Subject: Survey drone for our rental fleet

Hello,

We rent survey equipment to quarries, road builders and farms. Few of their sites have a strip to land on, and our multicopters cover too little ground. We want an electric drone that takes off and lands vertically and flies its survey lines on a fixed wing. We would take about 150 a year.

It carries a camera of up to 2 kg, and must fly for 90 minutes with it at 80 km/h or more. The span is at most 2.4 m. Ready to fly without the camera it should weigh no more than 8 kg. We already own chargers for 44.4 V lithium packs.

Our cameras have a flat foot up to 110 mm long with four M4 screws, 60 mm apart across the aircraft and 80 mm along it. They hang down up to 130 mm. They need 12 V at 2 A, a trigger and a serial line through an 8-pole M8 plug.

One person takes it to the site in a van and puts it together, with one small key at most. No packed piece may be larger than 1,700 x 450 x 420 mm. Customers are in a hurry and not always careful, so it must not be possible to fit a part in the wrong place.

It stands in the sun all day and gets caught in showers. We ask for IP44. It must take 3 g in gusts and on landing with the camera aboard.

Units come back knocked about. Our workshop must be able to change any motor, motor controller or servo without cutting a wire.

Regards,
Fleet manager

## Design

**Two ways of flying, one battery**

The brief allows 8 kg plus a 2 kg camera. My first mass count is higher: structure and legs 3.84 kg, drives 1.41, packs 3.50, servos and electronics 0.42, cable 0.43. That is 9.6 kg, or 11.6 kg at take-off. I size everything for 11.6 kg, a weight of 114 N, and come back to the miss at the end.

A plain multicopter loses first. Even at 10 kg it hovers on about 1.5 kW, so 90 minutes take 2.2 kWh. At 488 Wh in a 1.75 kg pack, that is nearly 8 kg of battery. On a wing with a lift-to-drag ratio of 10 and a drive efficiency of 0.6, 11.6 kg at 22.2 m/s takes 114 x 22.2 / 10 / 0.6 = 420 W. Ninety minutes are 630 Wh, three minutes of hover add 90, and camera and electronics some 50. Two 12-cell packs of 11 Ah in parallel hold 977 Wh at 44.4 V, so about a fifth stays in reserve.

Tilting the front rotors would save the pusher. But a lift propeller of 17 x 5.8 in advances 0.147 m a turn, which at 8,100 rpm is 19.8 m/s, slower than the cruise. So four fixed rotors lift, and a separate 14 x 10 in pusher drives. Its pitch speed is 36 m/s at 8,500 rpm.

Each lift rotor gives 52 N at full throttle, 208 N in all, or 1.8 times the weight. Hover takes 28 N and 0.63 N m each, against a motor rated at 0.75 N m. At full thrust it takes 1.16 N m against a peak of 1.35. The pusher needs about 11.4 x 22.2 / 0.7 = 360 W at the shaft, or 0.53 N m at 6,500 rpm, against 0.6 rated. All motors turn their propellers directly on two ball bearings.

The rotors stand at 126 and 988 mm from the nose, so the centre of gravity belongs at 557. The packs set it. The camera hangs at 525, and 2 x 32 / 9.6 shows that taking it off shifts the balance by only 7 mm.

**Booms that fit in a van**

A one-piece boom would be over 862 mm long and fixed across the wing, against a packed width of 450. So only a 276 mm centre stays in each wing, and four arms come off. The centre is a 6061 tube of 30 x 28, because the 22 mm main spar passes right through it and would cut most fibres of a carbon tube. The arms are carbon tube of the same size. At the root of the longer arm, 52 N x 324 mm = 16.8 N m gives 26 MPa on a section modulus of 639 mm³.

Each arm plugs into a turned collar: a spigot in a socket, drawn up by a hand-turned sleeve with an M35 x 1 thread. An O-ring in the sleeve drags on the arm so that the sleeve can't shake loose. A key pin stands at 0, 180, 90 or 270 degrees, one for each corner. Alone it would let an arm into a wrong socket, though not upright, so a second pin stands 60, 90, 120 or 150 degrees from the first. In a wrong socket the spacing is at least 30 degrees out, or 7 mm at the bore against a slot of 3 mm. The arm stops 10.5 mm short, where neither its plug nor the sleeve's thread can reach. The power plug sits in the same collar.

The wings come off at the fuselage. Splitting them at the booms instead would leave a centre section 842 mm wide. A 19.9 x 18 carbon joiner carries the bending. A wing at 3 g lifts 170 N, about 475 mm outboard of the joint: 81 N m on 256 mm³, or 316 MPa. That is the highest stress that I work out here, and I want a bending test on it. The rotors also twist the wing. With the front one at full thrust and the rear one idle, 52 N x 0.449 m = 23 N m crosses the joint as a couple of 330 N on two joiners 70 mm apart. Root rib and doubler are therefore 2 mm 7075-T6. A captive thumb screw, reached through the hatch, draws each wing home.

**Thin skins that keep their shape**

At 150 a year I want large skins that leave the tool quickly. Carbon laminate would be lighter, but every skin would hold a mould through a lay-up and a cure. I take vacuum-formed ASA: 1 mm on the fuselage, 0.8 on its hatch, 0.55 above and 0.45 below on the wings. Skins that thin would wrinkle, so polyurethane foam of 30 kg/m³ is poured into the closed wing. From root to boom a cured carbon braid lines them and takes the twist.

Small shaped pieces, such as pods, tail halves, ledges and servo frames, are printed in PA12 powder, which needs no tool. Bulkheads, trays and the other ribs are routed from 2 mm plywood or phenolic laminate; tabs and slots, or the spars, locate most of them for bonding.

In the sun a 486 mm ASA aileron grows by nearly 2 mm. It is located only at its horn, between two brackets with 0.3 mm of play at each. The other three brackets stand in notches 7 mm wide.

An aileron sees about 6.5 N of air load at cruise, near 0.1 N m at the hinge. The thin wing servos are rated at 0.5 N m. Arm and horn are both 16 mm long.

The legs are bent 7075 strip, 4 mm thick and 30 mm wide at the root. At 3 g each carries about 144 N, as the tail skid takes the rest. Over the edge of the leg plate that is 144 x 137 / 80 = 247 MPa, well inside the yield of 7075-T6, about 480 MPa.

**A dry hull with a camera under it**

Camera loads go through four turned posts into an aluminium plate tabbed into the side plates, and not into the belly cover. The posts end 160 mm above the floor, so a 130 mm camera clears it by 30. In a landing at 3 g the legs give by an estimated 19 mm, which leaves about 11. The M8 socket sits in a well behind the camera. The pusher's controller hangs beside it, with its fins out in the airstream.

The fuselage is closed from the nose to a bulkhead at 1,052 mm, where a rubber gland passes the leads. Foam seals lie under the hatch, the rear cover and the belly cover, and at both wing roots.

The power board gives each motor its own fuse, 30 A for a rotor and 40 A for the pusher, so a fault in one branch leaves the others alive. Leads run in conduits through the foam. Each lift controller sits in its pod with a plug to the motor, one to the feed, and enough slack to join both outside the pod. Servos have plugs in their bays, and the pusher's phases have one ahead of the gland and one in the tail cone with a loop ahead of it. The autopilot stands on gel mounts at 30 Hz, against the rotors' 100 Hz in hover.

**Putting it together**

The slotted frame is bonded into the starboard shell, then the port shell closes it. Each wing is built on its spars, closed and foamed, and the leads are drawn through afterwards. On site the joiner, wings, tail halves and arms go on, then packs and hatch. The propellers stay on their arms, so only the two tail screws need a key, of 1.5 mm.

**Against the brief**

- Span 2.4 m: met, 2,398 mm.
- Mass 8 kg: missed, about 9.6 kg by estimate. This is partly the price of formed skins. At 8 kg only 2.24 kg would be left for structure and legs, so I ask the buyer: will 9.6 kg do, plus a parachute and what closed motors add?
- Camera of 2 kg, its foot, height, supply and signals: met. The posts stand 60 x 80 mm apart, and a 110 mm foot ends 3 mm ahead of the controller's fins. The 12 V converter gives 3 A over two pairs of the M8 socket's eight poles; trigger and serial line use the others.
- 80 km/h and 90 minutes: met on paper, to be tested, as both rest on the assumed drag.
- 44.4 V: met.
- Packed pieces: met. The largest is the fuselage, 1,519 x 407 x 370 mm with the pusher blade upright.
- One person, one key: met, as the camera can travel on its posts.
- No wrong fitting: met on site, but missed in the workshop, where a lift propeller of the wrong hand still fits. One hand needs another screw pitch, on propeller and motor, and its motors another bolt circle, so that they fit their own pods only. The wings' plugs mate on their own side only, and the second key pin keeps out a wrong arm. With its pin at mid-height a tail half would also slide on at the other side, upside down with its servo cover on top. So the pin stands 2 mm higher, 35 mm ahead of the rod, and a turned half goes on only at a slant of 2 x 2 / 35 = 0.114 rad, or 6.5 degrees. Its plug, 18 mm from the rod, is then 18 x 0.114 = 2 mm off the socket and stops it 7 mm short, where its screw misses the rod's thread.
- 3 g: met on paper for the legs, and for the camera's plate with 15 N x 29 mm / 8.4 mm³ = 52 MPa against a yield of some 190; to be tested, with the camera's clearance on landing. It isn't shown for the joiner: its 316 MPa must be set against the bending strength of that tube, and the wall made thicker if it falls short. The packs' tray and the tail skid have still to be worked out.
- Sun all day: not shown. The skins are white and the ailerons free to grow, but the heat on packs and electronics in the closed hull, and the pull of the growing wing skins on their bonds, must be worked out and tested.
- IP44: to be tested for the closed part of the fuselage. The open motors admit a 1 mm wire, so outside it the first 4 is missed. The booms' 2 mm drains would admit it too, so mesh with 0.5 mm openings covers them. No seal lies under the pods' cooling plates or at the tail halves, so the plugs there, like those in the servo bays and the tail cone, are packed with waterproof contact grease. It is renewed after each repair, and at the tail halves, whose plugs are parted on every site, after each rental; whether that keeps splashes out is to be tested. Motors and servos must become IP44 types, perhaps heavier. Closed motors cool less, so their rated torque has to be checked against hover and cruise.
- Repairs without cutting a wire: met for the lift motors, all controllers and the servos, and for the pusher motor if it is changed together with its mount. The phase plug in the tail cone, 20 x 9 mm, doesn't pass the gland's 4 mm holes, so with that one alone the pusher's controller would have to be unsoldered. A second plug therefore joins the phases ahead of the gland, under the rear cover. Its front half comes out with the controller, through a slot of 24 x 11 mm in the main bulkhead.

Some weak spots remain. The pusher's tip clears the floor by 192 - 178 = 14 mm, so it must not run in long grass; the autopilot lets it run only from 20 m above the take-off point, and stops it before the drone comes down to land. Four rotors can't hold a hover if one fails. A parachute with its own trigger must catch those 11.6 kg; its mass and lowest opening height have to be worked out, with the ground kept clear below that. The arming button stops the motors through the autopilot; only pulling the pack plugs isolates them. A pull-out plug in the motors' feed, fitted last from outside and clear of the propellers, must do so too. It has to carry 136 A with all five motors at full power; its place, its leads and a power board that feeds the motors apart from the electronics have to be worked out. And the rudder's printed horn would break before its servo stalls if the rudder were jammed. It must become thicker or a metal piece, sized for the stall.

The model below doesn't have the IP44 motors and servos, the parachute, the pull-out plug, the stronger rudder horn or the second screw pitch for propellers and bolt circle for motors yet. All of them hold up its release, and so do the sums still open, the tests and the buyer's answer on the mass. What they weigh comes on top of the 11.6 kg, so every sum that starts from it has to be done again.

design.py (build123d, millimetres) builds the pieces and their assembly, and ends with product, the parts list, where each made piece names the folder of its shop programs. Its other words: bodies: what moves as one, the first standing still; joins: how the copies of a body hold; joints: a tree, each at 0 in the pose drawn; loops: pins that close a linkage; cables: drawn only; order: each copy with the way it comes from, and how far; show: about six seconds of the product at work; yearly: how many are made in a year; spec: the ratings, loads, sizes and flows of such a product; drives: what moves each axis; tools: tool points with their payload; balances: it walks, flies, swims or balances. Part 1 of 5:

FILE: design.py
import functools
import math
from bisect import bisect

from build123d import *

# x runs to port, y aft from the nose, z up from the floor.

BOND = 0.15  # glue line between a skin and what it covers
PARTING = 0.09  # half of the glue line between two skins
SEAM = 0.7  # gap round hatches and covers
PLATE = 2  # plywood and laminate sheet
SLIP = 0.3  # on the diameter of a printed, routed or bonded fit
SNUG, REAMED = 0.1, 0.03  # the same where a bonded fit locates, and round a pin or hinge wire
CLOTH, SEAM_TAPE = 0.2, 16  # cloth that is laid in epoxy inside the skins, and the width of its tape over their seams

# Fuselage. Rows: y, half width, belly, crown, widest line, fullness above and below it
HULL_WALL, HATCH_WALL = 1, 0.8
HULL = [
    (0, 0, 212, 212, 212, 2, 2),
    (10, 15, 203, 220, 211, 2, 2),
    (35, 34, 198, 233, 213, 2, 2),
    (80, 57, 191, 256, 217, 2, 2.1),
    (150, 80, 183, 290, 222, 2.1, 2.3),
    (250, 94, 175, 327, 228, 2.15, 2.4),
    (370, 97, 169, 351, 230, 2.15, 2.4),
    (500, 92, 164, 355, 228, 2.15, 2.4),
    (630, 83, 163, 339, 223, 2.15, 2.4),
    (760, 72, 165, 310, 216, 2.15, 2.4),
    (900, 59, 168, 275, 208, 2.1, 2.3),
    (1050, 45, 170, 245, 201, 2.1, 2.2),
    (1200, 34, 169, 226, 196, 2, 2),
    (1330, 28, 166, 220, 193, 2, 2),
    (1400, 27, 165, 219, 192, 2, 2),
    (1440, 27, 165, 219, 192, 2, 2),
]
CONE_END, THRUST_Z = 1428, 192
# Fins, inside the skin. Rows: z, leading edge, trailing edge, thickness
FIN = [(212, 1259, 1423, 15), (222, 1272, 1422, 14), (249, 1305, 1418, 11), (271, 1332, 1420, 9), (288, 1357, 1426, 7), (301, 1387, 1433, 5.5), (310, 1418, 1443, 4.5)]
KEEL = [(2, 1362, 1450, 9), (33, 1337, 1440, 10), (61, 1306, 1426, 11), (100, 1243, 1407, 13), (134, 1150, 1393, 16), (152, 1075, 1396, 19), (165, 1005, 1404, 21), (177, 938, 1410, 22)]
FIN_TIP, FIN_BLEND, KEEL_BLEND = 5, 229, 157  # the round tip, and the heights from which both widen into the hull
FORMED_EDGE = 1.6  # inside radius of the shell's trailing edges
SHOE_HEIGHT = 6

# Wing, about its main spar: y along the chord, z square to it. Rows inside the skin: x, leading edge, trailing edge, rise
WING_AT = Location((0, 575, 204), (-3, 0, 0))
WING_WALL, UPPER_WALL, WING_THICKNESS, WING_CAMBER = 0.45, 0.55, 0.124, 0.035  # section
ROOT_X, TIP_X = 105, 1050
ROOT_NOSE, TIP_NOSE, WING_EDGE = -110, -29, 152
WING_TIP = [(TIP_X, TIP_NOSE, WING_EDGE, 0), (1085, -23, 153, 0), (1120, -6, 158, 1), (1150, 24, 168, 5), (1175, 74, 180, 10), (1190, 128, 189, 14), (1199, 186, 197, 17)]
# Root fairing. Rows: x, then how far it stands out ahead of, behind, above and below the root section
WING_FAIRING = [(44, 30, 40, 24, 7), (66, 26, 24, 18, 8), (80, 17, 11, 10, 6), (90, 8, 4, 4, 3), (98, 2, 1, 1, 1), (ROOT_X, 0, 0, 0, 0)]

# Tailplane. Rows inside the skin: x, leading edge, trailing edge
TAIL_Z, TAIL_ROOT_X, TAIL_THICKNESS, PRINT_WALL, TAIL_WALL = 193, 40, 0.125, 0.9, 0.95
TAIL = [(TAIL_ROOT_X, 1316, 1436), (150, 1327, 1437), (240, 1337, 1438), (285, 1350, 1439), (315, 1376, 1440), (331, 1408, 1441), (338, 1433, 1442)]
TAIL_FAIRING = [(12, 34, 0, 8, 8), (24, 16, 0, 4, 4), (32, 5, 0, 1.2, 1.2), (TAIL_ROOT_X, 0, 0, 0, 0)]

# Blends of sealant between wing and boom. Rows: share of the chord (under the nose: below 0), half width, height over the skin on the boom's axis
NOSE_BLEND = [(-0.09, 20, 0), (-0.04, 22, 7), (-0.01, 22, 10), (0, 22, 11), (0.01, 21.5, 9), (0.05, 20, 5), (0.1, 17, 2.3), (0.15, 14, 1), (0.19, 12, 0)]
TAIL_BLEND = [(0.42, 12, 0), (0.48, 14, 1), (0.58, 18, 3), (0.71, 22, 7), (0.86, 25, 13), (0.995, 27, 20)]
BLEND_SINK = 0.2  # their feathered edges run out so far under the skin's outside

# Booms and rotors
BOOM_X, BOOM_Z, BOOM_D = 421, 208, 30
BOOM_FRONT, BOOM_REAR = 470, 746
ROTOR_FRONT, ROTOR_REAR = 126, 988
MOTOR_SEAT = 21  # above the boom's axis
# Pod, about the rotor's axis: sections that fan from the motor's seat round the nose to the arm
# Rows: y and z on the inside of the bend, y and z on its outside, half width, fullness of the inner and the outer half
POD_NECK = 58
POD = [
    (23, MOTOR_SEAT, -23, MOTOR_SEAT, 23, 2, 2),
    (25, 19, -34, 13, 22.4, 2.2, 2),
    (27, 17.5, -49, 2, 21.7, 2.4, 2.1),
    (30, 16.4, -58, -7, 21, 2.5, 2.3),
    (33, 15.7, -50, -14, 20.4, 2.4, 2.6),
    (37, 15.3, -22, -16, 19.4, 2.2, 2.9),
    (42, 15.1, 14, -16, 17.6, 2.1, 2.8),
    (49, 15, 41, -15.3, 15.6, 2, 2.2),
    (POD_NECK, 15, POD_NECK, -15, 15, 2, 2),
]
POD_WALL = 1.5

# Propellers. Rows: share of the radius, chord, share of the chord ahead of the blade's axis
LIFT_PROP = dict(diameter=432, pitch=147, hub_d=26, hub=6.5, bore=4)  # 17 x 5.8 in
PUSHER_PROP = dict(diameter=356, pitch=254, hub_d=24, hub=11, bore=8)  # 14 x 10 in
LIFT_BLADE = [(0.04, 17, 0.5), (0.12, 24, 0.45), (0.25, 42, 0.38), (0.4, 45, 0.36), (0.6, 38, 0.36), (0.8, 28, 0.36), (0.94, 19, 0.33), (1, 8, 0.1)]
PUSHER_BLADE = [(0.04, 15, 0.5), (0.12, 17, 0.5), (0.25, 25, 0.45), (0.4, 30, 0.42), (0.6, 29, 0.42), (0.8, 22, 0.42), (0.94, 14, 0.4), (1, 6, 0.3)]
# Outrunners: across the bell, across the base, then the heights of base, magnet ring and bell; shaft, bearings, tapped base, and radius and size of its vents
LIFT_MOTOR = dict(d=55.6, base_d=47, base=6, ring=14, bell=8, stack=13, teeth=24, shaft=6, bearing=13, circle=25, screw=3, vent_at=14, vent=8)
PUSHER_MOTOR = dict(d=50, base_d=50, base=20, ring=14, bell=22.4, stack=28, teeth=12, shaft=8, bearing=16, circle=30, screw=4, vent_at=16, vent=10)
AIR_GAP, PROP_SCREWS, PROP_CAP = 0.6, 12, 2
LIFT_HEIGHT = LIFT_MOTOR["base"] + AIR_GAP + LIFT_MOTOR["ring"] + LIFT_MOTOR["bell"]
PUSHER_LENGTH = PUSHER_MOTOR["base"] + AIR_GAP + PUSHER_MOTOR["ring"] + PUSHER_MOTOR["bell"]
# Rotors: name, side, y, angle of the blades, 1 for anticlockwise from above
ROTORS = [("front left", 1, ROTOR_FRONT, 35, -1), ("front right", -1, ROTOR_FRONT, 128, 1), ("rear left", 1, ROTOR_REAR, 132, 1), ("rear right", -1, ROTOR_REAR, 42, -1)]
PUSHER_ANGLE = 35
MOUNT, MOUNT_Y, POD_ROOF, SPACER_D = (23, 42, 2), -1.5, 3, 5  # the motor's mount lies under the pod's roof
MOTOR_PLUG, MOTOR_PLUG_AT, FEED_PLUG, FEED_PLUG_AT = (11, 10), (10.3, 14, 4), (14, 11), (0, 62, 1)  # round plugs of the controller's phases and feed: across and each half's length, and their joints in the pod
LEAD_WAY, LEAD_SLEEVE = MOTOR_PLUG[0] + 1, (6.5, 6)  # roof and mount pass the motor's plug, and a slit sleeve of this bore and length fills their hole
COOLER, COOLER_Y, COOLER_Z, COOLER_SCREWS = (27, 69, 1), -5, -13, 61  # controller's plate in the pod's belly
CUP_D, CUP_SKIRT, CUP_BORE, CUP_DEPTH, CUP_RIM, CUP_FLOOR, CUP_SCREW = 54, 49, 45, 18, 5, 3, 13  # pusher mount
RING_D, RING_BORE, RING_LENGTH = 51.7, 49.06, 20  # bonded in the cone

# Arm collars, along their axis from the end of the boom centre
SLEEVE_D, SLEEVE_LENGTH, COLLAR_THREAD, COLLAR_PITCH = 39, 31, 35, 1
SOCKET_FACE, SOCKET_TAIL, SOCKET_BORE, SOCKET_STEP, SEAL_BORE, SOCKET_FLOOR = 16, 26, 27, 3, 23, -6
FLANGE_D, FLANGE_BACK, SPIGOT_NOSE, SPIGOT_TAIL, TAIL_D = 33, 20, SOCKET_FLOOR + 0.5, 28, 27.8
ARM_BORE, PLUG_D, KEY_AT, SEAL_AT, SEAL_GROOVE = 28, 16, 7, -1.5, 20.6  # the key enters 4 before the plug does, and the O-ring stays clear of its slot
PLUG_RIB, PLUG_BACK, SOCKET_BACK = (2, 9), 6, -19  # a rib on each half of the plug lies in a keyway under the first key
KEY_ANGLES = (0, 180, 90, 270)  # each corner has its own, so that no arm stands upright in another's socket
KEY_SPACINGS = (60, 90, 120, 150)  # from there to a second key, so that no arm enters another's socket at any angle
BOOM_SCREW_AT, ARM_PIN_AT, ARM_PIN = 16, 18, 3  # from the tubes' ends; they set the rotors upright
LOCK_AT, LOCK_GROOVE = 24, 32.4  # the sleeve's O-ring drags on the arm, so that it can't shake loose

# Openings, as seen from the side: corners (y, z) and their radius
HATCH_Z, HATCH_BACK = 275, 617
HATCH = ([(60, HATCH_Z), (HATCH_BACK, HATCH_Z), (HATCH_BACK, 400), (60, 400)], 30)
COVER_CORNER, COVER_SLOPE, COVER_LENGTH, COVER_LEAN = (722, 278), 8.5, 314, 20
COVER_END = (COVER_CORNER[0] + COVER_LENGTH * math.cos(math.radians(COVER_SLOPE)), COVER_CORNER[1] - COVER_LENGTH * math.sin(math.radians(COVER_SLOPE)))
COVER = ([COVER_CORNER, COVER_END, (COVER_END[0] + 120 * math.tan(math.radians(COVER_SLOPE)), COVER_END[1] + 120), (COVER_CORNER[0] - 90 * math.tan(math.radians(COVER_LEAN)), COVER_CORNER[1] + 90)], 6)
SIDE_DOOR = ([(1130, 197), (1219, 197), (1219, 214), (1130, 214)], 3)
BELLY_RUN, BELLY_MARGIN = (465, 662), 15
BELLY_DOOR = ([(BELLY_RUN[0], 140), (BELLY_RUN[1], 140), (BELLY_RUN[1], 173), (BELLY_RUN[0], 173)], 12)
KEEL_DOOR, KEEL_DOOR_SCREWS = ([(1193, 154), (1211, 117), (1257, 137), (1244, 165), (1214, 165)], 3.5), [(1202, 146), (1247, 144)]  # to starboard
HATCH_SCREW, COVER_SCREWS, DOOR_SCREWS, KEEL_SCREW = (606, 314), [(729, 284), (870, 262), (1021, 239)], [(1136, 206), (1213, 206)], (1132, 153)
LEDGE, LEDGE_T, LEDGE_SPLIT, HOOP = 6, 1, 900, (598, 622)
TAPE, TAPE_GAP, TAPE_BAND, REBATE = 2, 1.4, (1, 7.5), 8  # foam tape under the rear and belly covers, squeezed by 30%
COVER_RIM, BELLY_RIM = 9.5, (98, BELLY_RUN[1] - BELLY_RUN[0] - 12, 15)  # the rebates' outer edges in plan
PITOT_Z, PITOT_TIP, PITOT_BACK, PITOT_D, PITOT_HOLE = 258, 23, 103, 4, 7
PITOT_FAIRING = [(74, 3.6, 261.6), (81, 6.5, 263), (89, 8.5, 264.5), (101, 9, 266)]  # y, half width, crown
ANTENNA_AT, ANTENNA_D, ANTENNA_HEIGHT, ANTENNA_LEAD = Location((0, 648, 337.5), (-11, 0, 0)), 50, 10, 8

# Frame inside the fuselage
NOSE_FRAME_Y, LEG_FRAMES_Y, MAIN_FRAME_Y, TAIL_FRAME_Y = 250, (380, 418), 668, 1052
SIDE_X, SIDE_FOOT, SIDE_STEP, SIDE_TAB = 59, 182, 465, (192, 206)
RAIL_Z, RAIL_WIDTH, HATCH_FRAME_BACK = HATCH_Z - PLATE, 8, 588  # the rail is level with the seam, so that rain runs off
GASKET, GASKET_SQUEEZE, GASKET_BAND = 3, 0.9, (2.5, 5.5)
HOOK, HOOK_WIDTH, HOOK_T = 4, 24, 3  # the hatch's tongue reaches under the rail
TRAY_Z, TRAY_HALF, TRAY_RUN, TRAY_WINDOWS, STRAPS_Y = 214, 74, (200, 430), (272, 295, 318, 341, 364, 400), (275, 400)
DECK_Z, DECK_BACK, DECK_TAB, FLOOR_Z = 230, 586, (556, 580), 186
PACK, PACK_X, PACK_Y = (62, 190, 76), 32.1, 328  # with the payload, the centre of gravity lies midway between the rotors
PACK_STOP, PACK_PLAY, DIVIDER, DIVIDER_TAB, DIVIDER_TABS = (120, 6), 0.5, (150, 44), 24, 100
BOARD, BOARD_Y, BOARD_HOLES, BOARD_LIFT, SOCKET_X = (76, 104, 1.6), 527, [(side * x, y) for x, y in ((33, -23), (14, 47)) for side in (-1, 1)], 8, 16
SOCKET_PINS, SOCKET_PITCH = 24.6 - BOARD[1] / 2, 10.9  # XT90PW, its mouth at the board's front edge
OUTLET, OUTLET_PITCH, OUTLET_PINS = (16, 8, 17), 7.2, 15.4  # XT60PW: its body, and its pins behind its mouth
OUTLETS = [(side * BOARD[0] / 2, y, -side * 90) for y in (24, 42) for side in (1, -1)] + [(0, BOARD[1] / 2, 0)]  # mouths, and their turn from aft: the four rotors', then the pusher's
LOOM_AT, PAYLOAD_LEAD_AT, REGULATOR_LEAD_AT = (0, 24), (13, 24), (-13, 24)  # the board's small plugs
PILOT_Y, DAMPERS, DAMPER_D, DAMPER = 800, (52, 80), 8, 12  # the tray rings at 30 Hz, a third of the rotors' speed in hover
RADIO_Y, SENSOR_Y = 900, 213
PUSHER_DRIVE, DRIVE_FINS, DRIVE_Y = (34, 68, 18), (24, 58, 13), 612  # the pusher's controller hangs under the payload plate, behind the payload, its fins out in the airstream
DRIVE_LUG, DRIVE_SCREWS, DRIVE_BEAM = (8, 2), 42, 12  # its lugs, wide and thick, their pitch, and the width of the plate's beam and spine that carry it
REGULATOR = (26, 38, 12)  # the servos' supply, on top of that plate
PHASE_PITCH, PHASES_Z, PHASE_WINDOW_Y = 6, 176, 995  # its phases run aft under the equipment deck
PHASE_PLUG, PHASE_PLUG_AT, PHASE_SLACK = (20, 9), (1394, 206), (1266, 1294, 164)  # a loop hangs into the keel, so that the plug comes out with the motor
GLAND, GLAND_Z, GLAND_LEADS, VENT_Z = (46, 26, 1.5), 208, [(12.8, 0), (-12.8, 0), (-12.8, -5)], 229  # in the tail frame, which closes the dry room
DRY_PLUG_AT = (1005, GLAND_Z)  # a second phase plug, ahead of the gland, lets the pusher's controller come out
BUTTON_AT, BUTTON_D, BUTTON_SHOULDER, BUTTON_DEPTH = (880, 214), 7, HULL_WALL + 1.7, 14  # in the starboard flank
PAYLOAD_Y, PAYLOAD_HOLES, PLATE_UNDERSIDE, PAYLOAD_TAB = 525, (60, 80), 187, 18
POST_D, POST_SHANK, POST_SLOT, POST_FOOT, POST_STUD, POST_THREAD = 9, 7, 1.5, 160, 6, 8  # the payload is bolted to four posts, 4 x M4 on 60 x 80; they end 3 below the belly, and leave room for a flat foot 110 long
PAD_Z, PAD_WASHER, POST_BOSS = 168, (1, 0.2), 11.2  # the belly cover's counterbores, and their rubber washers: thick and squeezed by
BELLY_SCREWS, BELLY_BOSS, BELLY_SEAT = 66, 9.4, 168.5  # two screws hold the back of that cover: their pitch, their bosses, and the floor of their counterbores
PAYLOAD_SOCKET, PAYLOAD_SOCKET_D, WELL_D, WELL_Z, WELL_FLOOR = (30, 632), 8, 16, 170, 3  # it stands in a well of that cover, behind the payload

# Legs: the middle of the strip runs level inside the belly, then down and out to the knee
LEG_Y, LEG_T, LEG_RADIUS, LEG_WIDTH = 400, 4, 20, (30, 16)
LEG_LINE = [(12, 188), (67, 188), (200, 27), (200, 3)]
LEG_SCREWS, LEG_PLATE_T, LEG_SLOT_Z = (22, 46), 5, 179
LEG_PLATE_Z = LEG_LINE[0][1] + LEG_T / 2

# Inside the wing: places (y, z) about the main spar, and stations along the span
MAIN_SPAR, REAR_SPAR, ROOT_SCREW = (0, 6.5), (70, 6.8), (-70, 5.5)
ROOT_PLUGS = FRONT_PLUG, REAR_PLUG = (-38, 4), (37, 8)  # one for each lift motor
ROOT_GAP, SPAR_END, REAR_SPAR_END, OUTER_SPAR = 0.4, 620, 440, (540, 1000)
ROOT_SHELL, ROOT_BODY, ROOT_FLANGE, ROOT_FACE, ROOT_MATED, ROOT_PITCH = (27, 11), 10, (39, 12.5, 1), (25.2, 8.4, 6), 6.4, 33.3  # D-sub shell A: body and its length, flange, mating face, between the mated flanges, screws
FLOAT, FLOAT_BUSH, ROOT_MOUTH = (0.5, 0.2), (3, 5.5, 0.5), (41, 14)  # the plug's play each way and along its axis; its bushes' shank, flange and its thickness; the window that both halves come out by
PLUG_BOX, BOX_WALL, BOX_POCKET, BOX_FLANGE, BOX_DROP, SLACK = (18, 86, 92), 0.9, (-5.8, 3.4), (47, 19), 2, 17.5  # where its mouth, its pocket and its spout end; the leads lie in the pocket in a wave of this height
ROOT_WINDOW, NUT_WASHER = [size + SLIP for size in ROOT_SHELL], (12, 1.5, 0.3)  # rubber washer under the wing screw: across, thick, squeezed by
WING_NUT, WING_NUT_FLANGE = (6, 8), (12, 1)
BUSH_D, BUSH_BORE, BUSH_LENGTH = 19.8, 12.2, 14
RIBS_X, BOOM_RIBS_X, TIP_SPIGOT = (545, 996), (BOOM_X - BOOM_D / 2 - BOND - PLATE, BOOM_X + BOOM_D / 2 + BOND), 12
LINING_BACK, NOSE_TAPE = 0.94, 0.05  # shares of the chord
CONDUIT, CONDUIT_SLEEVE, CONDUITS = (12, 11), (9, 8), [(y, z - BOX_DROP) for y, z in ROOT_PLUGS]  # tubes that stay in the foam, from the plugs' boxes to the boom's axis; bore and length of the rubber in their ends
SERVO_CONDUIT, SERVO_CONDUIT_AT, CONDUIT_END = (6, 5), (30, 5.6), 11.5  # one more from the boom to the aileron's servo; all end this far from the boom's axis, past its wall
# The foam is poured into the inner bay through the root rib and into the outer one through the outer rib, each with that rib on top: the root rib's pour hole and vents, and the holes that it rises through
ROOT_POUR, FLOW_HOLES = [((-90, 3), 10), ((-14, 18), 4), ((95, 6), 8)], [((-36, 6), 12), ((54, 7), 12), ((80, 6), 10)]
FOAM_CORES, CORE_COVER = [(-24, -10), (10, 49), (53, 92)], 3.5  # the outer rib's windows, along the chord and under the skins: straight silicone cores are hung through them after pouring, and drawn out the same way
BOOM_WEB, WEB_BORE = 28, 20  # the boom centre is left thick where the main spar crosses it
DRAIN_AT, DRAIN_D, SKIN_DRAIN = 40, 2, 5  # a drain in its underside near each end, and the hole for it in the lower skin
MAIN_JOINER, REAR_JOINER, JOINER_PLAY = 560, 380, 0.1  # the main one is loose between two stops; the rear one stays in the fuselage
# Ailerons
AILERON_HINGE, AILERON_R, AILERON_RUN, AILERON_LIP, WEB_Y = (108, 4.2), 6.9, (561, 1047), 4.4, 97
AILERON_LENGTH, AILERON_CHORD, AILERON_WALL = AILERON_RUN[1] - AILERON_RUN[0], WING_EDGE - AILERON_HINGE[0], 0.65
AILERON_DROOP = math.degrees(math.atan(AILERON_HINGE[1] / AILERON_CHORD))
HORN_X = AILERON_RUN[0] - PLATE / 2 - 0.15
# Two brackets place the aileron at its horn. From there its ASA grows by 2 in the sun, so the other three stand free in notches
AILERON_PLAY, HINGE_NOTCH = 0.3, 7
HINGES_X = [HORN_X - PLATE - AILERON_PLAY, AILERON_RUN[0] + 1.5 * PLATE + AILERON_PLAY, AILERON_RUN[0] + AILERON_LENGTH / 3, AILERON_RUN[1] - AILERON_LENGTH / 3, AILERON_RUN[1] - PLATE]
FORMERS_X = [AILERON_RUN[0], AILERON_RUN[0] + HINGE_NOTCH, HINGES_X[2] + HINGE_NOTCH / 2, HINGES_X[3] - HINGE_NOTCH / 2 - PLATE, AILERON_RUN[1] - HINGE_NOTCH - PLATE]
WIRE_D, WIRE_BORE, WIRE_HOLE, WIRE_BEARING = 2, 1.5, 2 + SLIP, 2 + REAMED  # the hinge wires are capillary tube; the holes where one is bonded, and where a surface turns on it
# Elevators and tail joint
ELEVATOR_Y, ELEVATOR_R, ELEVATOR_RUN, ELEVATOR_HORN, COVE = 1407, 5.6, (46, 284), 135, 0.7
TAIL_ROD_Y, TAIL_PIN_Y, TAIL_PLUG_Y, TAIL_ROD, TAIL_PIN, TAIL_SCREW_X = 1370, 1335, 1352, 240, 110, 112  # the screw crosses the rod where it is no longer bent
TAIL_PIN_Z = TAIL_Z + 2  # a half that is turned over goes on only at a slant, and its plug then stops it
# Rudder: its hinge passes through the foot of the horn
RUDDER_RAKE, RUDDER_HORN, RUDDER_RUN, RUDDER_R, RUDDER_GAP, RUDDER_LIP, RUDDER_SERVO_Y = 24, (1338, 156), (43, 160), 6.2, 1.5, 5.6, 1211
RUDDER_SEAT, RUDDER_END, SHIM, SHIM_PLAY = 2, 9, (5, 2.1, 0.6), 0.15  # its ends bear on shims, square to the hinge, which are picked from 0.1 to 1.1 to leave this play at each
RUDDER_EYE = (10, 1.6)  # its horn is thinned round the eye, across and to this, so that it runs in the clevis as sintered
SHOE_SCREWS = (1374, 1424)
# Servos, about the output shaft at the middle of the arm: the case lies along +x and the arm points to -z
SERVO, SERVO_CORNER, SERVO_LUGS, ARM, LINK = (29, 30, 10), (4, -7), [(14, -10), (14, 26)], 16, 48
SERVO_OUTLET, SERVO_PLUG = 23.5, (6.4, 4)  # where the lead leaves the case, and the plug that lies there in a way of the frame
LID, LID_MIDDLE, LID_Z, LID_SCREWS = (46, 46, 0.8), (15, 8), -5.3, [(-5.3, 20), (30, -11.3)]
HOUSING_WALL, HOUSING_TOP, HOUSING_BOSS = 1, 7, 5  # round a servo and its screws
CLEVIS_LENGTH, CLEVIS_FLOOR, CLEVIS_PIN_HOLE, HORN_HOLE, PILOT = 17, 8, 1.97, 2.05, 1.7
CLEVIS_EYE, CLEVIS_THROAT, CLEVIS_WIDTH, CLEVIS_SLOT, ROD_HOLE = 2.7, 4.8, 6, 2.5, 3 + SLIP
RUDDER_CLEVIS_T, RUDDER_CLEVIS_SLOT, RUDDER_PIN_HOLE = 5, 2.1, 1.99  # its rod is askew to the hinge, so the slot is a close fit on the servo's machined arm
AILERON_SERVO = Location((HORN_X, AILERON_HINGE[0] - LINK, 3.2))
ELEVATOR_SERVO = Location((ELEVATOR_HORN, ELEVATOR_Y - LINK, TAIL_Z))
RUDDER_TURN = Location((0, 0, 0), (RUDDER_RAKE, -90, 0))
RUDDER_SERVO, RUDDER_AT = Pos(0, RUDDER_SERVO_Y, RUDDER_HORN[1]) * RUDDER_TURN, Pos(0, *RUDDER_HORN) * RUDDER_TURN
RUDDER_BAY = RUDDER_SERVO * Rot(0, 180, 0)  # it opens to starboard

ON_BASE = (Align.CENTER, Align.CENTER, Align.MIN)
UNDER_TOP = (Align.CENTER, Align.CENTER, Align.MAX)
CUT, CLIP = Mode.SUBTRACT, Mode.INTERSECT


# ---------------------------------------------------------------- Faired surfaces


def curve(xs, ys):
    """The natural cubic spline through the points, as a function."""
    steps = [b - a for a, b in zip(xs, xs[1:])]
    rates = [(b - a) / h for a, b, h in zip(ys, ys[1:], steps)]
    gain, load = [0], [0]
    for k in range(1, len(steps)):
        pivot = 2 * (steps[k - 1] + steps[k]) - steps[k - 1] * gain[-1]
        gain.append(steps[k] / pivot)
        load.append((6 * (rates[k] - rates[k - 1]) - steps[k - 1] * load[-1]) / pivot)
    bends = [0]
    for g, f in zip(gain[::-1], load[::-1]):
        bends.insert(0, f - g * bends[0])

    def value(x):
        k = min(max(bisect(xs, x) - 1, 0), len(steps) - 1)
        t = (x - xs[k]) / steps[k]
        return ys[k] + t * (ys[k + 1] - ys[k]) - steps[k] ** 2 * t * (1 - t) * ((2 - t) * bends[k] + (1 + t) * bends[k + 1]) / 6

    return value


def faired(rows, scale=lambda s: s):
    """A function that gives the row at any station."""
    columns = [curve([scale(r[0]) for r in rows], [r[k] for r in rows]) for k in range(1, len(rows[0]))]
    return lambda s: [column(scale(s)) for column in columns]


def spaced(a, b, count, crowd=1.0):
    """Stations from a to b, closer together near a if crowd is over 1."""
    return [a + (b - a) * (k / (count - 1)) ** crowd for k in range(count)]


def oval(turn, half, low, high, widest, above=2, below=2):
    """A point, across and up, of a section that is an ellipse at a fullness of 2 and squarer beyond."""
    c, s = math.cos(turn), math.sin(turn)
    power = above if s > 0 else below
    reach = (abs(c) ** power + abs(s) ** power) ** (-1 / power)
    return half * c * reach, widest + (high - widest if s > 0 else widest - low) * s * reach


def foil(turn, nose, edge, thickness, camber=0.0, edge_radius=0.0):
    """A point, along and across, of a NACA four-digit section with a rounded trailing edge; the turn starts there."""
    t = (1 + math.cos(turn)) / 2
    half = 5 * thickness * (0.2969 * math.sqrt(t) - 0.126 * t - 0.3516 * t**2 + 0.2843 * t**3 - 0.1036 * t**4)
    crown = camber * (1 - ((t - 0.4) / (0.4 if t < 0.4 else 0.6)) ** 2)
    rounding = edge_radius * math.tanh(math.sqrt((edge - nose) / 2 / edge_radius) * math.sin(turn)) if edge_radius else min(1.5, thickness / 8) * math.sin(turn)
    return nose + t * (edge - nose), crown + math.copysign(half, math.sin(turn)) + rounding * t**4


def outward(surface, station, turn, by):
    """The point of a surface's section that lies 'by' outside the surface."""
    point = surface(station, turn)
    along = (surface(station, turn + 0.02) - surface(station, turn - 0.02)).normalized()
    step = surface(station + 0.01, turn) - point
    flat = (surface(station, 0) - surface(station, math.pi)).cross(surface(station, math.pi / 2) - surface(station, -math.pi / 2)).normalized()
    normal = along.cross(flat)
    return point + normal * by * math.hypot(1, step.dot(normal) / step.dot(flat))


def ring(points):
    return Wire([Edge.make_spline(points, periodic=True, parameters=list(range(len(points) + 1)))])


def turns(count=36, seam=-1):
    return [2 * math.pi * k / count + seam * math.pi / 2 for k in range(count)]


def lofted(surface, stations, by=0.0, count=36, seam=-1):
    """The solid inside a surface, grown all round by 'by'."""
    return Solid.make_loft([ring([outward(surface, s, t, by) for t in turns(count, seam)]) for s in stations], ruled=len(stations) == 2)


def formed(surface, stations, by):
    """The same for a fin or fairing, which may be swept far back or end in a round tip."""
    def normal(s, t):
        return (surface(s, t + 0.01) - surface(s, t - 0.01)).cross(surface(s + 0.01, t) - surface(s - 0.01, t)).normalized()

    around, middle = [t - 0.3 * math.sin(2 * t) for t in turns(40)], stations[len(stations) // 2]
    out = math.copysign(by, normal(middle, 0).Y)
    rings = [[surface(s, t) + normal(s, t) * out for t in around] for s in stations]
    for end in (0, -1):
        on = [surface(stations[end], t) for t in (0, 2, 4)]
        flat = (on[1] - on[0]).cross(on[2] - on[0]).normalized()
        rise = round(sum(normal(stations[end], t).dot(flat) for t in around) / len(around)) * out
        rings[end] = [p - flat * ((p - on[0]).dot(flat) - rise) for p in rings[end]]
    return Solid.make_loft([ring(points) for points in rings])


def chord_turn(share):
    return math.acos(2 * share - 1)


def blunt(surface, station, by, last, first=0.0):
    """A foil's section, 'by' outside its surface and cut square at these shares of the chord."""
    a, b = chord_turn(last), chord_turn(first)
    runs = [spaced(a, b, 12), spaced(2 * math.pi - b, 2 * math.pi - a, 12)] if first else [spaced(a, 2 * math.pi - a, 33)]
    sides = [Edge.make_spline([outward(surface, station, t, by) for t in run], parameters=list(range(len(run)))) for run in runs]
    return Wire([e for p, q in zip(sides, sides[1:] + sides[:1]) for e in (p, Edge.make_line(p @ 1, q @ 0))])


def filling(surface, stations, by, last, first=0.0):
    """What fits inside a foil, without its thin edges."""
    return Solid.make_loft([blunt(surface, s, by, last, first) for s in stations], ruled=len(stations) == 2)


def cloth_strip(sections):
    """A strip of cloth through its sections, each an outer and an inner row of points."""
    def wire(*rows):
        outer, inner = (Edge.make_spline(row, parameters=list(range(len(row)))) for row in (rows[0], rows[1][::-1]))
        return Wire([outer, Edge.make_line(outer @ 1, inner @ 0), inner, Edge.make_line(inner @ 1, outer @ 0)])

    return Solid.make_loft([wire(*rows) for rows in sections], ruled=len(sections) == 2)


def edge_tape(surface, stations, share):
    """Tape that laps the seam of a leading edge, back to this share of the chord on both sides."""
    around = spaced(chord_turn(share), 2 * math.pi - chord_turn(share), 11)
    return cloth_strip([[[outward(surface, s, t, -depth) for t in around] for depth in (BOND, BOND + CLOTH)] for s in stations])


def block(x0, x1, y0, y1, z0, z1):
    return Solid.make_box(x1 - x0, y1 - y0, z1 - z0, Plane((x0, y0, z0)))


def bar(start, end, d):
    way = Vector(end) - Vector(start)
    return Solid.make_cylinder(d / 2, way.length, Plane(start, z_dir=way))


def side_view(opening, grow=0.0):
    """An opening's outline, grown all round."""
    corners, radius = opening
    with BuildSketch() as side:
        Polygon(*corners, align=None)
        if grow:
            offset(amount=grow, kind=Kind.INTERSECTION)
        if radius and radius + grow > 0:
            fillet(side.vertices(), radius + grow)
    return side.sketch


def across(opening, grow=0.0, x0=-150, x1=150):
    """That outline, drawn across the aircraft."""
    outline = side_view(opening, grow)
    with BuildPart() as part:
        extrude(Plane.YZ.offset(x0) * outline, amount=x1 - x0, dir=(1, 0, 0))
    return part.part


def wing_share(x, y):
    nose = wing(x, math.pi).Y
    return (y - nose) / (WING_EDGE - nose)


def wing_faces(x, y):
    """Heights of the lower and the upper skin's inside."""
    turn = chord_turn(wing_share(x, y))
    return wing(x, -turn).Z, wing(x, turn).Z


def in_wing(x, place):
    """A place of the wing's section, in the aircraft."""
    return (WING_AT * Pos(x, *place)).position


hull_row = faired(HULL, math.sqrt)
fin_row, keel_row, tip_row, tail_row = faired(FIN), faired(KEEL), faired(WING_TIP), faired(TAIL)
wing_fairing_row, tail_fairing_row = faired(WING_FAIRING), faired(TAIL_FAIRING)
pod_row = faired([(k, *row) for k, row in enumerate(POD)])


@functools.cache
def hull_section(y, depth=0.0):
    """The fuselage's row at y, 'depth' under the outside."""
    row, ahead = hull_row(y), hull_row(y + 0.01)
    return [v + way * depth * math.hypot(1, (w - v) / 0.01) for v, w, way in zip(row, ahead, (-1, 1, -1, 0, 0, 0))]


def hull(y, turn, depth=0.0):
    x, z = oval(math.pi / 2 - turn, *hull_section(y, depth))
    return Vector(x, y, z)


def half_width(y, z, depth=0.0):
    half, low, high, widest, above, below = hull_section(y, depth)
    power, height = (above, high - widest) if z > widest else (below, widest - low)
    return half * (1 - (abs(z - widest) / height) ** power) ** (1 / power)


def on_hull(y, z, side=1):
    """The place on the fuselage's flank, with z pointing out of it."""
    x = half_width(y, z)
    return Plane((side * x, y, z), z_dir=(side, (x - half_width(y + 0.01, z)) / 0.01, (x - half_width(y, z + 0.01)) / 0.01)).location


def on_top(x, y):
    """The same on its back."""
    def height(x, y):
        half, _, high, widest, above, _ = hull_section(y)
        return widest + (high - widest) * (1 - (abs(x) / half) ** above) ** (1 / above)

    z = height(x, y)
    return Plane((x, y, z), z_dir=((z - height(x + 0.01, y)) / 0.01, (z - height(x, y + 0.01)) / 0.01, 1)).location


def upright_foil(turn, nose, edge, thickness, run):
    """A fin's section, 'run' into its blend with the hull."""
    more = 0.6 * (math.hypot(max(run, 0), 6) - 6)
    return foil(turn, nose, edge, thickness + 1.5 * more, 0, FORMED_EDGE + 0.8 * more)


def fin(z, turn):
    nose, edge, thickness = fin_row(z)
    y, x = upright_foil(turn, nose, edge, thickness, FIN_BLEND - z)
    size, middle = math.sqrt(1 - (max(z - FIN[-1][0] + FIN_TIP, 0) / FIN_TIP) ** 2), (nose + 2 * edge) / 3
    return Vector(x * size, middle + (y - middle) * size, z)


def keel(z, turn):
    y, x = upright_foil(turn, *keel_row(z), z - KEEL_BLEND)
    return Vector(x, y, z)


def wing_section(x, turn, nose, edge, rise, edge_radius=0.0):
    y, z = foil(turn, nose, edge, WING_THICKNESS * (edge - nose), WING_CAMBER * (edge - nose), edge_radius)
    return Vector(x, y, z + rise)


def straight_wing(x, turn):
    return wing_section(x, turn, ROOT_NOSE + (TIP_NOSE - ROOT_NOSE) * (x - ROOT_X) / (TIP_X - ROOT_X), WING_EDGE, 0)


def wing(x, turn):
    return wing_section(x, turn, *tip_row(x)) if x > TIP_X + 0.1 else straight_wing(x, turn)


def tail(x, turn, edge_radius=0.0):
    nose, edge = tail_row(x)
    y, z = foil(turn, nose, edge, TAIL_THICKNESS * (edge - nose), 0, edge_radius)
    return Vector(x, y, TAIL_Z + z)


def flared(root, x, turn, ahead, behind, above, below):
    c, s = math.cos(turn), math.sin(turn)
    return Vector(x, root.Y + c * (behind - ahead) / 2 * c + c * (behind + ahead) / 2, root.Z + s * (above - below) / 2 * s + s * (above + below) / 2)


def wing_fairing(x, turn):
    return flared(wing_section(x, turn, ROOT_NOSE, WING_EDGE, 0, FORMED_EDGE), x, turn, *wing_fairing_row(x))


def tail_fairing(x, turn):
    return flared(tail(TAIL_ROOT_X, turn, FORMED_EDGE), x, turn, *tail_fairing_row(x))


def pod(station, turn):
    inner_y, inner_z, outer_y, outer_z, half, *fullness = pod_row(station)
    x, share = oval(math.pi / 2 - turn, half, 0, 1, 0.5, *fullness)
    return Vector(x, outer_y + share * (inner_y - outer_y), outer_z + share * (inner_z - outer_z))


def pod_body(stations, by=0.0):
    around = [t - 0.3 * math.sin(2 * t) for t in spaced(0, math.pi, 21)]
    return Solid.make_loft([Wire([Edge.make_spline([outward(pod, s, start + t, by) for t in around], parameters=around) for start in (0, math.pi)]) for s in stations])


@functools.cache
def hull_body(depth=0.0, front=None, back=HULL[-1][0] - 3):
    """All of the fuselage that lies 'depth' or more under its outside, between two stations."""
    stations = spaced(front, back, max(5, round((back - front) / 25))) if front else spaced(0.4 + depth, back, 44, 1.8)
    return Solid.make_loft([ring([hull(y, t, depth) for t in turns(32)]) for y in stations])


@functools.cache
def fin_body(by):
    return formed(fin, spaced(FIN[-1][0] - 0.02, FIN[0][0], 30, 2), by)


@functools.cache
def keel_body(by):
    return formed(keel, spaced(KEEL[-1][0], KEEL[0][0], 24, 1.3), by)


@functools.cache
def fuselage_parts(wall):
    """Hull, fins and port fairings: inside the skin at a wall of 0, outside it at the full wall. The inside runs on past the roots."""
    beyond = 4 * (1 - wall / HULL_WALL)
    wing_root = formed(wing_fairing, spaced(WING_FAIRING[0][0], ROOT_X + beyond, 10), wall)
    tail_root = formed(tail_fairing, spaced(TAIL_FAIRING[0][0], TAIL_ROOT_X + beyond, 7), wall)
    return hull_body(HULL_WALL - wall), fin_body(wall), keel_body(wall), wing_root.moved(WING_AT), tail_root


# ---------------------------------------------------------------- Fuselage skins and covers

INSIDE, IN_HATCH = HULL_WALL + BOND, HATCH_WALL + BOND
TAIL_CUT = ([(CONE_END, 140), (CONE_END + 60, 140), (CONE_END + 60, 245), (CONE_END, 245)], 0)
LEG_SLOT = ([(LEG_Y + y * (LEG_WIDTH[0] / 2 + 2), z) for y, z in ((-1, LEG_SLOT_Z), (1, LEG_SLOT_Z), (1, LEG_PLATE_Z + 1), (-1, LEG_PLATE_Z + 1))], 3.5)
CUP_ANGLES = (45, 135, 225, 315)


def hinge_y(z, ahead=0.0):
    """Where a line that lies 'ahead' of the rudder's hinge crosses the height z."""
    rake = math.radians(RUDDER_RAKE)
    return RUDDER_HORN[0] + (RUDDER_HORN[1] - z) * math.tan(rake) - ahead / math.cos(rake)


RUDDER_LOW, RUDDER_HIGH = RUDDER_RUN[0] - RUDDER_GAP, RUDDER_RUN[1] + RUDDER_GAP
RUDDER_CUT = ([(hinge_y(RUDDER_LOW, RUDDER_LIP), RUDDER_LOW), (1470, RUDDER_LOW), (1470, RUDDER_HIGH), (hinge_y(RUDDER_HIGH, RUDDER_LIP), RUDDER_HIGH)], 2)


def arm_slot():
    """For the rudder servo's arm, in the side view."""
    with BuildSketch() as slot:
        with Locations((RUDDER_SERVO_Y, RUDDER_HORN[1])):
            SlotOverall(20, 4, rotation=RUDDER_RAKE)
    return slot.sketch


def keel_turn(y, z):
    nose, edge, _ = keel_row(z)
    return chord_turn((y - nose) / (edge - nose))


def on_keel(y, z, side=1):
    turn = side * keel_turn(y, z)
    point = outward(keel, z, turn, HULL_WALL)
    return Plane(point, z_dir=(outward(keel, z + 0.1, turn, HULL_WALL) - point).cross(outward(keel, z, turn + 0.01, HULL_WALL) - point)).location


def cup_screw(angle):
    return Pos(0, CONE_END - CUP_SCREW, THRUST_Z) * Rot(0, angle, 0) * Pos(0, 0, CUP_D / 2)


def drilled(side):
    """The holes that are drilled in a shell, as places on the port one and diameters."""
    both = [(cup_screw(a), 6.2) for a in CUP_ANGLES[:2]] + [(Location((0, PITOT_FAIRING[1][0] + 3, PITOT_Z), (90, 0, 0)), PITOT_HOLE)]
    return both + ([(on_top(ANTENNA_LEAD, ANTENNA_AT.position.Y), 5), (on_keel(*KEEL_SCREW), 2.4)] if side > 0 else [(on_hull(*BUTTON_AT), BUTTON_D + 0.2)])


@functools.cache
def fuselage_body(wall):
    first, *others = fuselage_parts(wall)
    return first.fuse(*others)


@functools.cache
def shell_blank():
    """A port shell as it is formed and trimmed, before its small holes."""
    outside, inside = fuselage_body(HULL_WALL), fuselage_body(0)
    openings = [across(o) for o in (HATCH, COVER, BELLY_DOOR, TAIL_CUT, RUDDER_CUT, LEG_SLOT)]
    with BuildPart() as part:
        add(outside)
        add(block(PARTING, 150, -10, 1500, SHOE_HEIGHT, 400), mode=CLIP)
        add(inside, mode=CUT)
        for opening in openings:
            add(opening, mode=CUT)
    return part.part


def shell(side):
    blank, slot, door = shell_blank(), arm_slot(), across(SIDE_DOOR if side > 0 else KEEL_DOOR)
    with BuildPart() as part:
        add(blank)
        if side > 0:
            extrude(Plane.YZ * slot, amount=50, mode=CUT)
        add(door, mode=CUT)
        add([bar((0, 0, -2 * d), (0, 0, 2 * d), d).moved(place) for place, d in drilled(side)], mode=CUT)
    return part.part


def make_port_shell():
    return shell(1)


def make_starboard_shell():
    return mirror(shell(-1), Plane.YZ)


def pins(places, d, top, bottom):
    """Round bars on the z axes of these places."""
    return [bar((0, 0, bottom), (0, 0, top), d).moved(place) for place in places]


def hatch_screws():
    return [on_hull(*HATCH_SCREW, side) for side in (1, -1)]


def cover_screws():
    return [on_hull(y, z, side) for y, z in COVER_SCREWS for side in (1, -1)]


def door_screws():
    return [on_hull(y, z) for y, z in DOOR_SCREWS]


def keel_door_screws():
    return [on_keel(y, z, -1) for y, z in KEEL_DOOR_SCREWS]


def panel(outline, screws, d, front=None, back=HULL[-1][0] - 3, wall=HULL_WALL):
    """The part of the fuselage's skin that fills an opening."""
    outside, inside = hull_body(0, front, back), hull_body(wall, front, back)
    with BuildPart() as part:
        add(outside)
        add(outline, mode=CLIP)
        add(inside, mode=CUT)
        if screws:
            add(pins(screws, d, 3, -3), mode=CUT)
    return part.part


def make_hatch():
    return panel(across(HATCH, -SEAM), hatch_screws(), 3.4, wall=HATCH_WALL)


COVER_AT = Location((0, *COVER_CORNER), (-COVER_SLOPE, 0, 0))


def make_rear_cover():
    """It lies on its lower edge."""
    skin = panel(across(COVER, -SEAM), cover_screws(), 2.9)
    with BuildPart() as part:
        add(skin.transform_shape(Plane(COVER_AT).forward_transform))
    return part.part


def make_side_cover():
    return panel(across(SIDE_DOOR, -SEAM / 2, x0=0), door_screws(), 2.9, 1110, 1240)


def make_keel_cover():
    """It gives the way to the rudder's servo."""
    outside, inside, outline = keel_body(HULL_WALL), keel_body(0), across(KEEL_DOOR, -SEAM / 2, x1=0)
    with BuildPart() as part:
        add(outside)
        add(outline, mode=CLIP)
        add(inside, mode=CUT)
        add(pins(keel_door_screws(), 2.5, 3, -3), mode=CUT)
    return part.part


def payload_holes():
    return [(x * PAYLOAD_HOLES[0] / 2, PAYLOAD_Y + y * PAYLOAD_HOLES[1] / 2) for y in (-1, 1) for x in (1, -1)]


def on_beam(pitch):
    """Two places on the beam that carries the pusher's controller."""
    return [(x * pitch / 2, DRIVE_Y) for x in (1, -1)]


DRIVE_SEAT, BELLY_ENDS = PLATE_UNDERSIDE - PUSHER_DRIVE[2] - GASKET + GASKET_SQUEEZE, (BELLY_RUN[0] - BELLY_MARGIN, BELLY_RUN[1] + BELLY_MARGIN)


def make_belly_cover():
    """The payload's posts and socket, the controller's fins and two screws pass through it, each with its seal."""
    skin, outside = panel(across(BELLY_DOOR, -SEAM), [], 0, *BELLY_ENDS), hull_body(HULL_WALL / 2, *BELLY_ENDS)
    pads, seats = [(*p, PAD_Z) for p in payload_holes()], [(*p, BELLY_SEAT) for p in on_beam(BELLY_SCREWS)]
    with BuildPart() as bosses:
        with BuildSketch(Plane.XY.offset(DRIVE_SEAT)):
            with Locations((0, DRIVE_Y)):
                RectangleRounded(PUSHER_DRIVE[0] + 1, PUSHER_DRIVE[1] + 1, 3)
        extrude(amount=-10)
        with Locations(pads):
            Cylinder(POST_BOSS / 2, 4, align=ON_BASE)
            Cylinder(POST_BOSS / 2, 10, align=UNDER_TOP)
            Cylinder((POST_SHANK + SLIP) / 2 + 1, PLATE_UNDERSIDE - PAD_Z, align=ON_BASE)
        with Locations(seats):
            Cylinder(BELLY_BOSS / 2, 2, align=ON_BASE)
            Cylinder(BELLY_BOSS / 2, 10, align=UNDER_TOP)
            Cylinder(3, PLATE_UNDERSIDE - BELLY_SEAT, align=ON_BASE)
        with Locations((*PAYLOAD_SOCKET, WELL_Z + WELL_FLOOR)):
            Cylinder(WELL_D / 2 + 1.2, 15, align=UNDER_TOP)
        add(outside, mode=CLIP)
    with BuildPart() as part:
        add([skin, bosses.part])
        with Locations(pads):
            Cylinder((POST_D + SLIP) / 2, 10, align=UNDER_TOP, mode=CUT)
            Hole((POST_SHANK + SLIP) / 2)
        with Locations(seats):
            Cylinder((7 + SLIP) / 2, 10, align=UNDER_TOP, mode=CUT)  # nylon washer M3
            Hole(1.7)
        with Locations((*PAYLOAD_SOCKET, WELL_Z)):
            Cylinder(WELL_D / 2, 10, align=UNDER_TOP, mode=CUT)
            Hole((PAYLOAD_SOCKET_D + SLIP) / 2)
        with BuildSketch(Plane.XY.offset(DRIVE_SEAT)):
            with Locations((0, DRIVE_Y)):
                RectangleRounded(DRIVE_FINS[0] + 0.8, DRIVE_FINS[1] + 0.8, 2)
        extrude(amount=10, both=True, mode=CUT)
    return part.part


def make_drive_gasket():
    with BuildPart() as part:
        with BuildSketch():
            RectangleRounded(*PUSHER_DRIVE[:2], 2)
            RectangleRounded(DRIVE_FINS[0] + 2, DRIVE_FINS[1] + 2, 2, mode=CUT)
        extrude(amount=GASKET)
    return part.part


# As (diameter, z), from the stud's tip to the foot; the shoulder at z = 0 bears on the payload plate
POST_COLLAR, POST_END = PAD_Z - PAD_WASHER[0] + PAD_WASHER[1] - PLATE_UNDERSIDE, POST_FOOT - PLATE_UNDERSIDE
POST = [(3, POST_STUD), (4, POST_STUD - 0.5), (4, 0), (POST_SHANK - 0.4, 0), (POST_SHANK, -0.2), (POST_SHANK, POST_COLLAR), (POST_D, POST_COLLAR), (POST_D, POST_END)]

def make_payload_post():
    blank = turned((0, POST_STUD), *POST, (0, POST_END))
    with BuildPart() as part:
        add(blank)
        with Locations((0, 0, POST_END)):
            Cylinder(4 / 2, POST_THREAD, align=ON_BASE, mode=CUT)  # M4
            Cylinder(3.3 / 2, POST_THREAD + 2, align=ON_BASE, mode=CUT)
            Box(POST_SLOT, POST_D + 1, POST_SLOT, align=ON_BASE, mode=CUT)
    return part.part


def hull_tape(front, back, way):
    """Tape that laps the shells' seam along the back (1) or the belly (-1)."""
    def point(x, y, depth):
        half, low, high, widest, above, below = hull_section(y, depth)
        power, height = (above, high - widest) if way > 0 else (below, low - widest)
        return Vector(x, y, widest + height * (1 - (abs(x) / half) ** power) ** (1 / power))

    return cloth_strip([[[point(x, y, depth) for x in spaced(-SEAM_TAPE / 2, SEAM_TAPE / 2, 5)] for depth in (INSIDE, INSIDE + CLOTH)] for y in spaced(front, back, 16, 1.3)])


def in_plan(sketch):
    """An outline drawn upward through the aircraft."""
    return Solid.extrude(sketch.face(), (0, 0, 400))


def cover_rim(inset):
    """In plan, 'inset' within the rebate under the rear cover, whose flanks slope at about 55 degrees."""
    (front, z), fall, inset = COVER_CORNER, math.tan(math.radians(COVER_SLOPE)), COVER_RIM + inset * math.cos(math.radians(55))
    return in_plan(both_sides([(half_width(y, z - (y - front) * fall) - inset, y) for y in spaced(front - 10 + inset, COVER_END[0] - inset, 8)]))


def belly_rim(inset):
    with BuildSketch() as sketch:
        with Locations((0, sum(BELLY_RUN) / 2)):
            RectangleRounded(BELLY_RIM[0] - 2 * inset, BELLY_RIM[1] - 2 * inset, BELLY_RIM[2] - inset)
    return in_plan(sketch.sketch)


def ledge(band, screws, d, front, back, rim=None, end=None, boss=INSIDE + 0.5):
    """A bonded strip under a seam, with blind bosses for the inserts, which begin 'boss' under the outside. Within 'rim' it steps down for the foam tape; a wall closes it behind 'end'."""
    outside, inside, bed = hull_body(INSIDE, front, back), hull_body(INSIDE + LEDGE_T, front, back), HULL_WALL + TAPE_GAP
    rooms = [inside & block(-100, 100, front, end, 100, 400) if end else inside]
    if rim:
        rooms = [rim(REBATE), hull_body(bed + LEDGE_T, front, back), inside - rim(-2), rim(0) - hull_body(bed, front, back)]
    with BuildPart() as part:
        add(outside)
        add(band, mode=CLIP)
        for room in rooms:
            add(room, mode=CUT)
        if screws:
            add(pins(screws, d + 4, -boss, -9))
            add(pins(screws, d, 0, -7.8), mode=CUT)
    return part.part


def make_hatch_hoop():
    return ledge(block(-100, 100, *HOOP, HATCH_Z, 400), hatch_screws(), 4, HOOP[0] - 10, HOOP[1] + 10, end=HOOP[1] - 1, boss=IN_HATCH + 0.05)


def cover_ledge(front, back, screws):
    return ledge(across(COVER, LEDGE) & block(-100, 100, front, back, 200, 400), screws, 3.5, front - 5, back + 5, cover_rim)


def make_front_ledge():
    return cover_ledge(MAIN_FRAME_Y + PLATE + 1, LEDGE_SPLIT, cover_screws()[:4])


def make_rear_ledge():
    return cover_ledge(LEDGE_SPLIT + BOND, TAIL_FRAME_Y - 1, cover_screws()[4:])


def make_belly_ledge():
    return ledge(across(BELLY_DOOR, LEDGE - 2), [], 0, *BELLY_ENDS, belly_rim)


def make_side_ledge():
    window = ([(DOOR_SCREWS[0][0] + 6, 199.5), (DOOR_SCREWS[1][0] - 6, 199.5), (DOOR_SCREWS[1][0] - 6, 211.5), (DOOR_SCREWS[0][0] + 6, 211.5)], 2)
    return ledge(across(SIDE_DOOR, 4, x0=0) - across(window), door_screws(), 3.5, 1110, 1240)


def foam_tape(rim, opening, front, back):
    """One turn of tape in a ledge's rebate, at its free thickness."""
    bed = HULL_WALL + TAPE_GAP
    outside, inside, band = hull_body(bed - TAPE, front, back), hull_body(bed, front, back), (rim(TAPE_BAND[0]) - rim(TAPE_BAND[1])) & across(opening, LEDGE)
    with BuildPart() as part:
        add(outside)
        add(band, mode=CLIP)
        add(inside, mode=CUT)
    return part.part


def make_pitot_fairing():
    """Its spigot passes through the nose and holds the tube."""
    row, nose = faired(PITOT_FAIRING), hull_body(-BOND, 60, 115)
    seam = hull_body(-2 * BOND, 60, 115) & block(-1, 1, 60, 115, 200, 300)
    sections = [ring([Vector(x, y, z) for x, z in (oval(math.pi / 2 - t, row(y)[0], 240, row(y)[1], PITOT_Z - 1) for t in turns(16))]) for y in spaced(PITOT_FAIRING[0][0], PITOT_FAIRING[-1][0], 6)]
    with BuildPart() as part:
        add(Solid.make_loft(sections))
        add(nose, mode=CUT)
        add(seam, mode=CUT)  # clears the shells' seam
        add(bar((0, PITOT_FAIRING[0][0] + 1, PITOT_Z), (0, PITOT_BACK - 3, PITOT_Z), PITOT_HOLE - SLIP))
        add(bar((0, 60, PITOT_Z), (0, PITOT_BACK, PITOT_Z), PITOT_D + SLIP), mode=CUT)
    return part.part


def make_antenna_seat():
    back, seam = hull_body(-BOND, 610, 690), hull_body(-3 * BOND, 610, 690) & block(-2, 2, 610, 690, 300, 400)
    with BuildPart() as part:
        with Locations(ANTENNA_AT):
            Cylinder(ANTENNA_D / 2 - 5, 15, align=UNDER_TOP)
            Cylinder(ANTENNA_LEAD + 4, 40, mode=CUT)
        add(back, mode=CUT)
        add(seam, mode=CUT)  # clears the shells' seam
    return part.part


# ---------------------------------------------------------------- Frame


def hull_outline(y, taped=False, depth=INSIDE):
    """The outline of a bulkhead that stands between y and y + PLATE; a flat at its foot clears the seam's tape."""
    middle = Vector(0, hull_row(y)[3])
    pairs = [[Vector(p.X, p.Z) for p in (hull(y, t, depth), hull(y + PLATE, t, depth))] for t in turns(32)]
    outline = Face(ring([min(pair, key=lambda p: (p - middle).length) for pair in pairs]))
    return outline & above(hull_section(y, INSIDE)[1] + 3 * CLOTH) if taped else outline


def tab_slot(length, thickness, upright=False):
    """A routed slot for a tab; its round ends lie beyond the tab's corners."""
    with BuildSketch() as slot:
        if thickness < 4:
            SlotCenterToCenter(length + SLIP, thickness + SLIP, rotation=90 * upright)
        else:
            RectangleRounded(length + 3, thickness + SLIP, 1.2, rotation=90 * upright)
    return slot.sketch


def eased(sketch, radius=1.1):
    """The sketch with the cutter's radius in its inside corners."""
    face, corners = sketch.faces()[0], []
    for vertex in face.vertices():
        at, edges = Vector(vertex), [e for e in face.edges() if any(vertex.is_same(v) for v in e.vertices())]
        ways = [e % (0 if (e @ 0 - at).length < 1e-4 else 1) for e in edges]
        hollow = sum(face.is_inside(at + Vector(0.3, 0).rotate(Axis.Z, a)) for a in range(7, 360, 30)) > 6
        if len(ways) == 2 and abs(ways[0].dot(ways[1])) < 0.9 and hollow:
            corners.append(vertex)
    return face.fillet_2d(radius, corners) if corners else face


def plate(sketch, thickness=PLATE):
    face = eased(sketch)
    with BuildPart() as part:
        extrude(face, amount=thickness, dir=(0, 0, 1))
    return part.part


def above(z, half=150, depth=300):
    return Face.make_rect(2 * half, depth, Plane((0, z + depth / 2)))


def make_nose_frame():
    outline = hull_outline(NOSE_FRAME_Y, True)
    with BuildSketch() as sketch:
        add(outline)
        add([above(RAIL_Z), above(TRAY_Z, TRAY_HALF + 1)], mode=CUT)
        with Locations((-31, 196), (31, 196)):
            SlotOverall(54, 16, mode=CUT)
    return plate(sketch.sketch)


def leg_frame(y, sides):
    outline, slot, side_slot = hull_outline(y, True), tab_slot(30, LEG_PLATE_T), tab_slot(SIDE_TAB[1] - SIDE_TAB[0], PLATE, True)
    with BuildSketch() as sketch:
        add(outline)
        add([above(RAIL_Z), above(TRAY_Z, TRAY_HALF + 1)], mode=CUT)
        with Locations((-30, LEG_PLATE_Z + LEG_PLATE_T / 2), (30, LEG_PLATE_Z + LEG_PLATE_T / 2)):
            add(slot, mode=CUT)
        if sides:
            with Locations([(x * (SIDE_X + PLATE / 2), sum(SIDE_TAB) / 2) for x in (1, -1)]):
                add(side_slot, mode=CUT)
    return plate(sketch.sketch)


def make_front_leg_frame():
    return leg_frame(LEG_FRAMES_Y[0], False)


def make_rear_leg_frame():
    return leg_frame(LEG_FRAMES_Y[1], True)


def make_main_frame():
    outline, slot, side_slot = hull_outline(MAIN_FRAME_Y, True), tab_slot(40, PLATE), tab_slot(SIDE_TAB[1] - SIDE_TAB[0], PLATE, True)
    with BuildSketch() as sketch:
        add(outline)
        with Locations((0, 277)):
            Ellipse(48, 40, mode=CUT)
        with Locations((0, 211)):
            RectangleRounded(102, 36, 8, mode=CUT)
        with Locations((0, PHASES_Z)):
            RectangleRounded(PHASE_PLUG[0] + 4, PHASE_PLUG[1] + 2, 2.5, mode=CUT)  # passes half a phase plug
        with Locations((0, FLOOR_Z + PLATE / 2)):
            add(slot, mode=CUT)
        with Locations([(x * (SIDE_X + PLATE / 2), sum(SIDE_TAB) / 2) for x in (1, -1)]):
            add(side_slot, mode=CUT)
    return plate(sketch.sketch)


def crossing(function, level, low, high):
    """Where a function that only rises or only falls reaches a level."""
    while high - low > 0.001:
        middle = (low + high) / 2
        low, high = (middle, high) if (function(middle) < level) == (function(low) < level) else (low, middle)
    return low
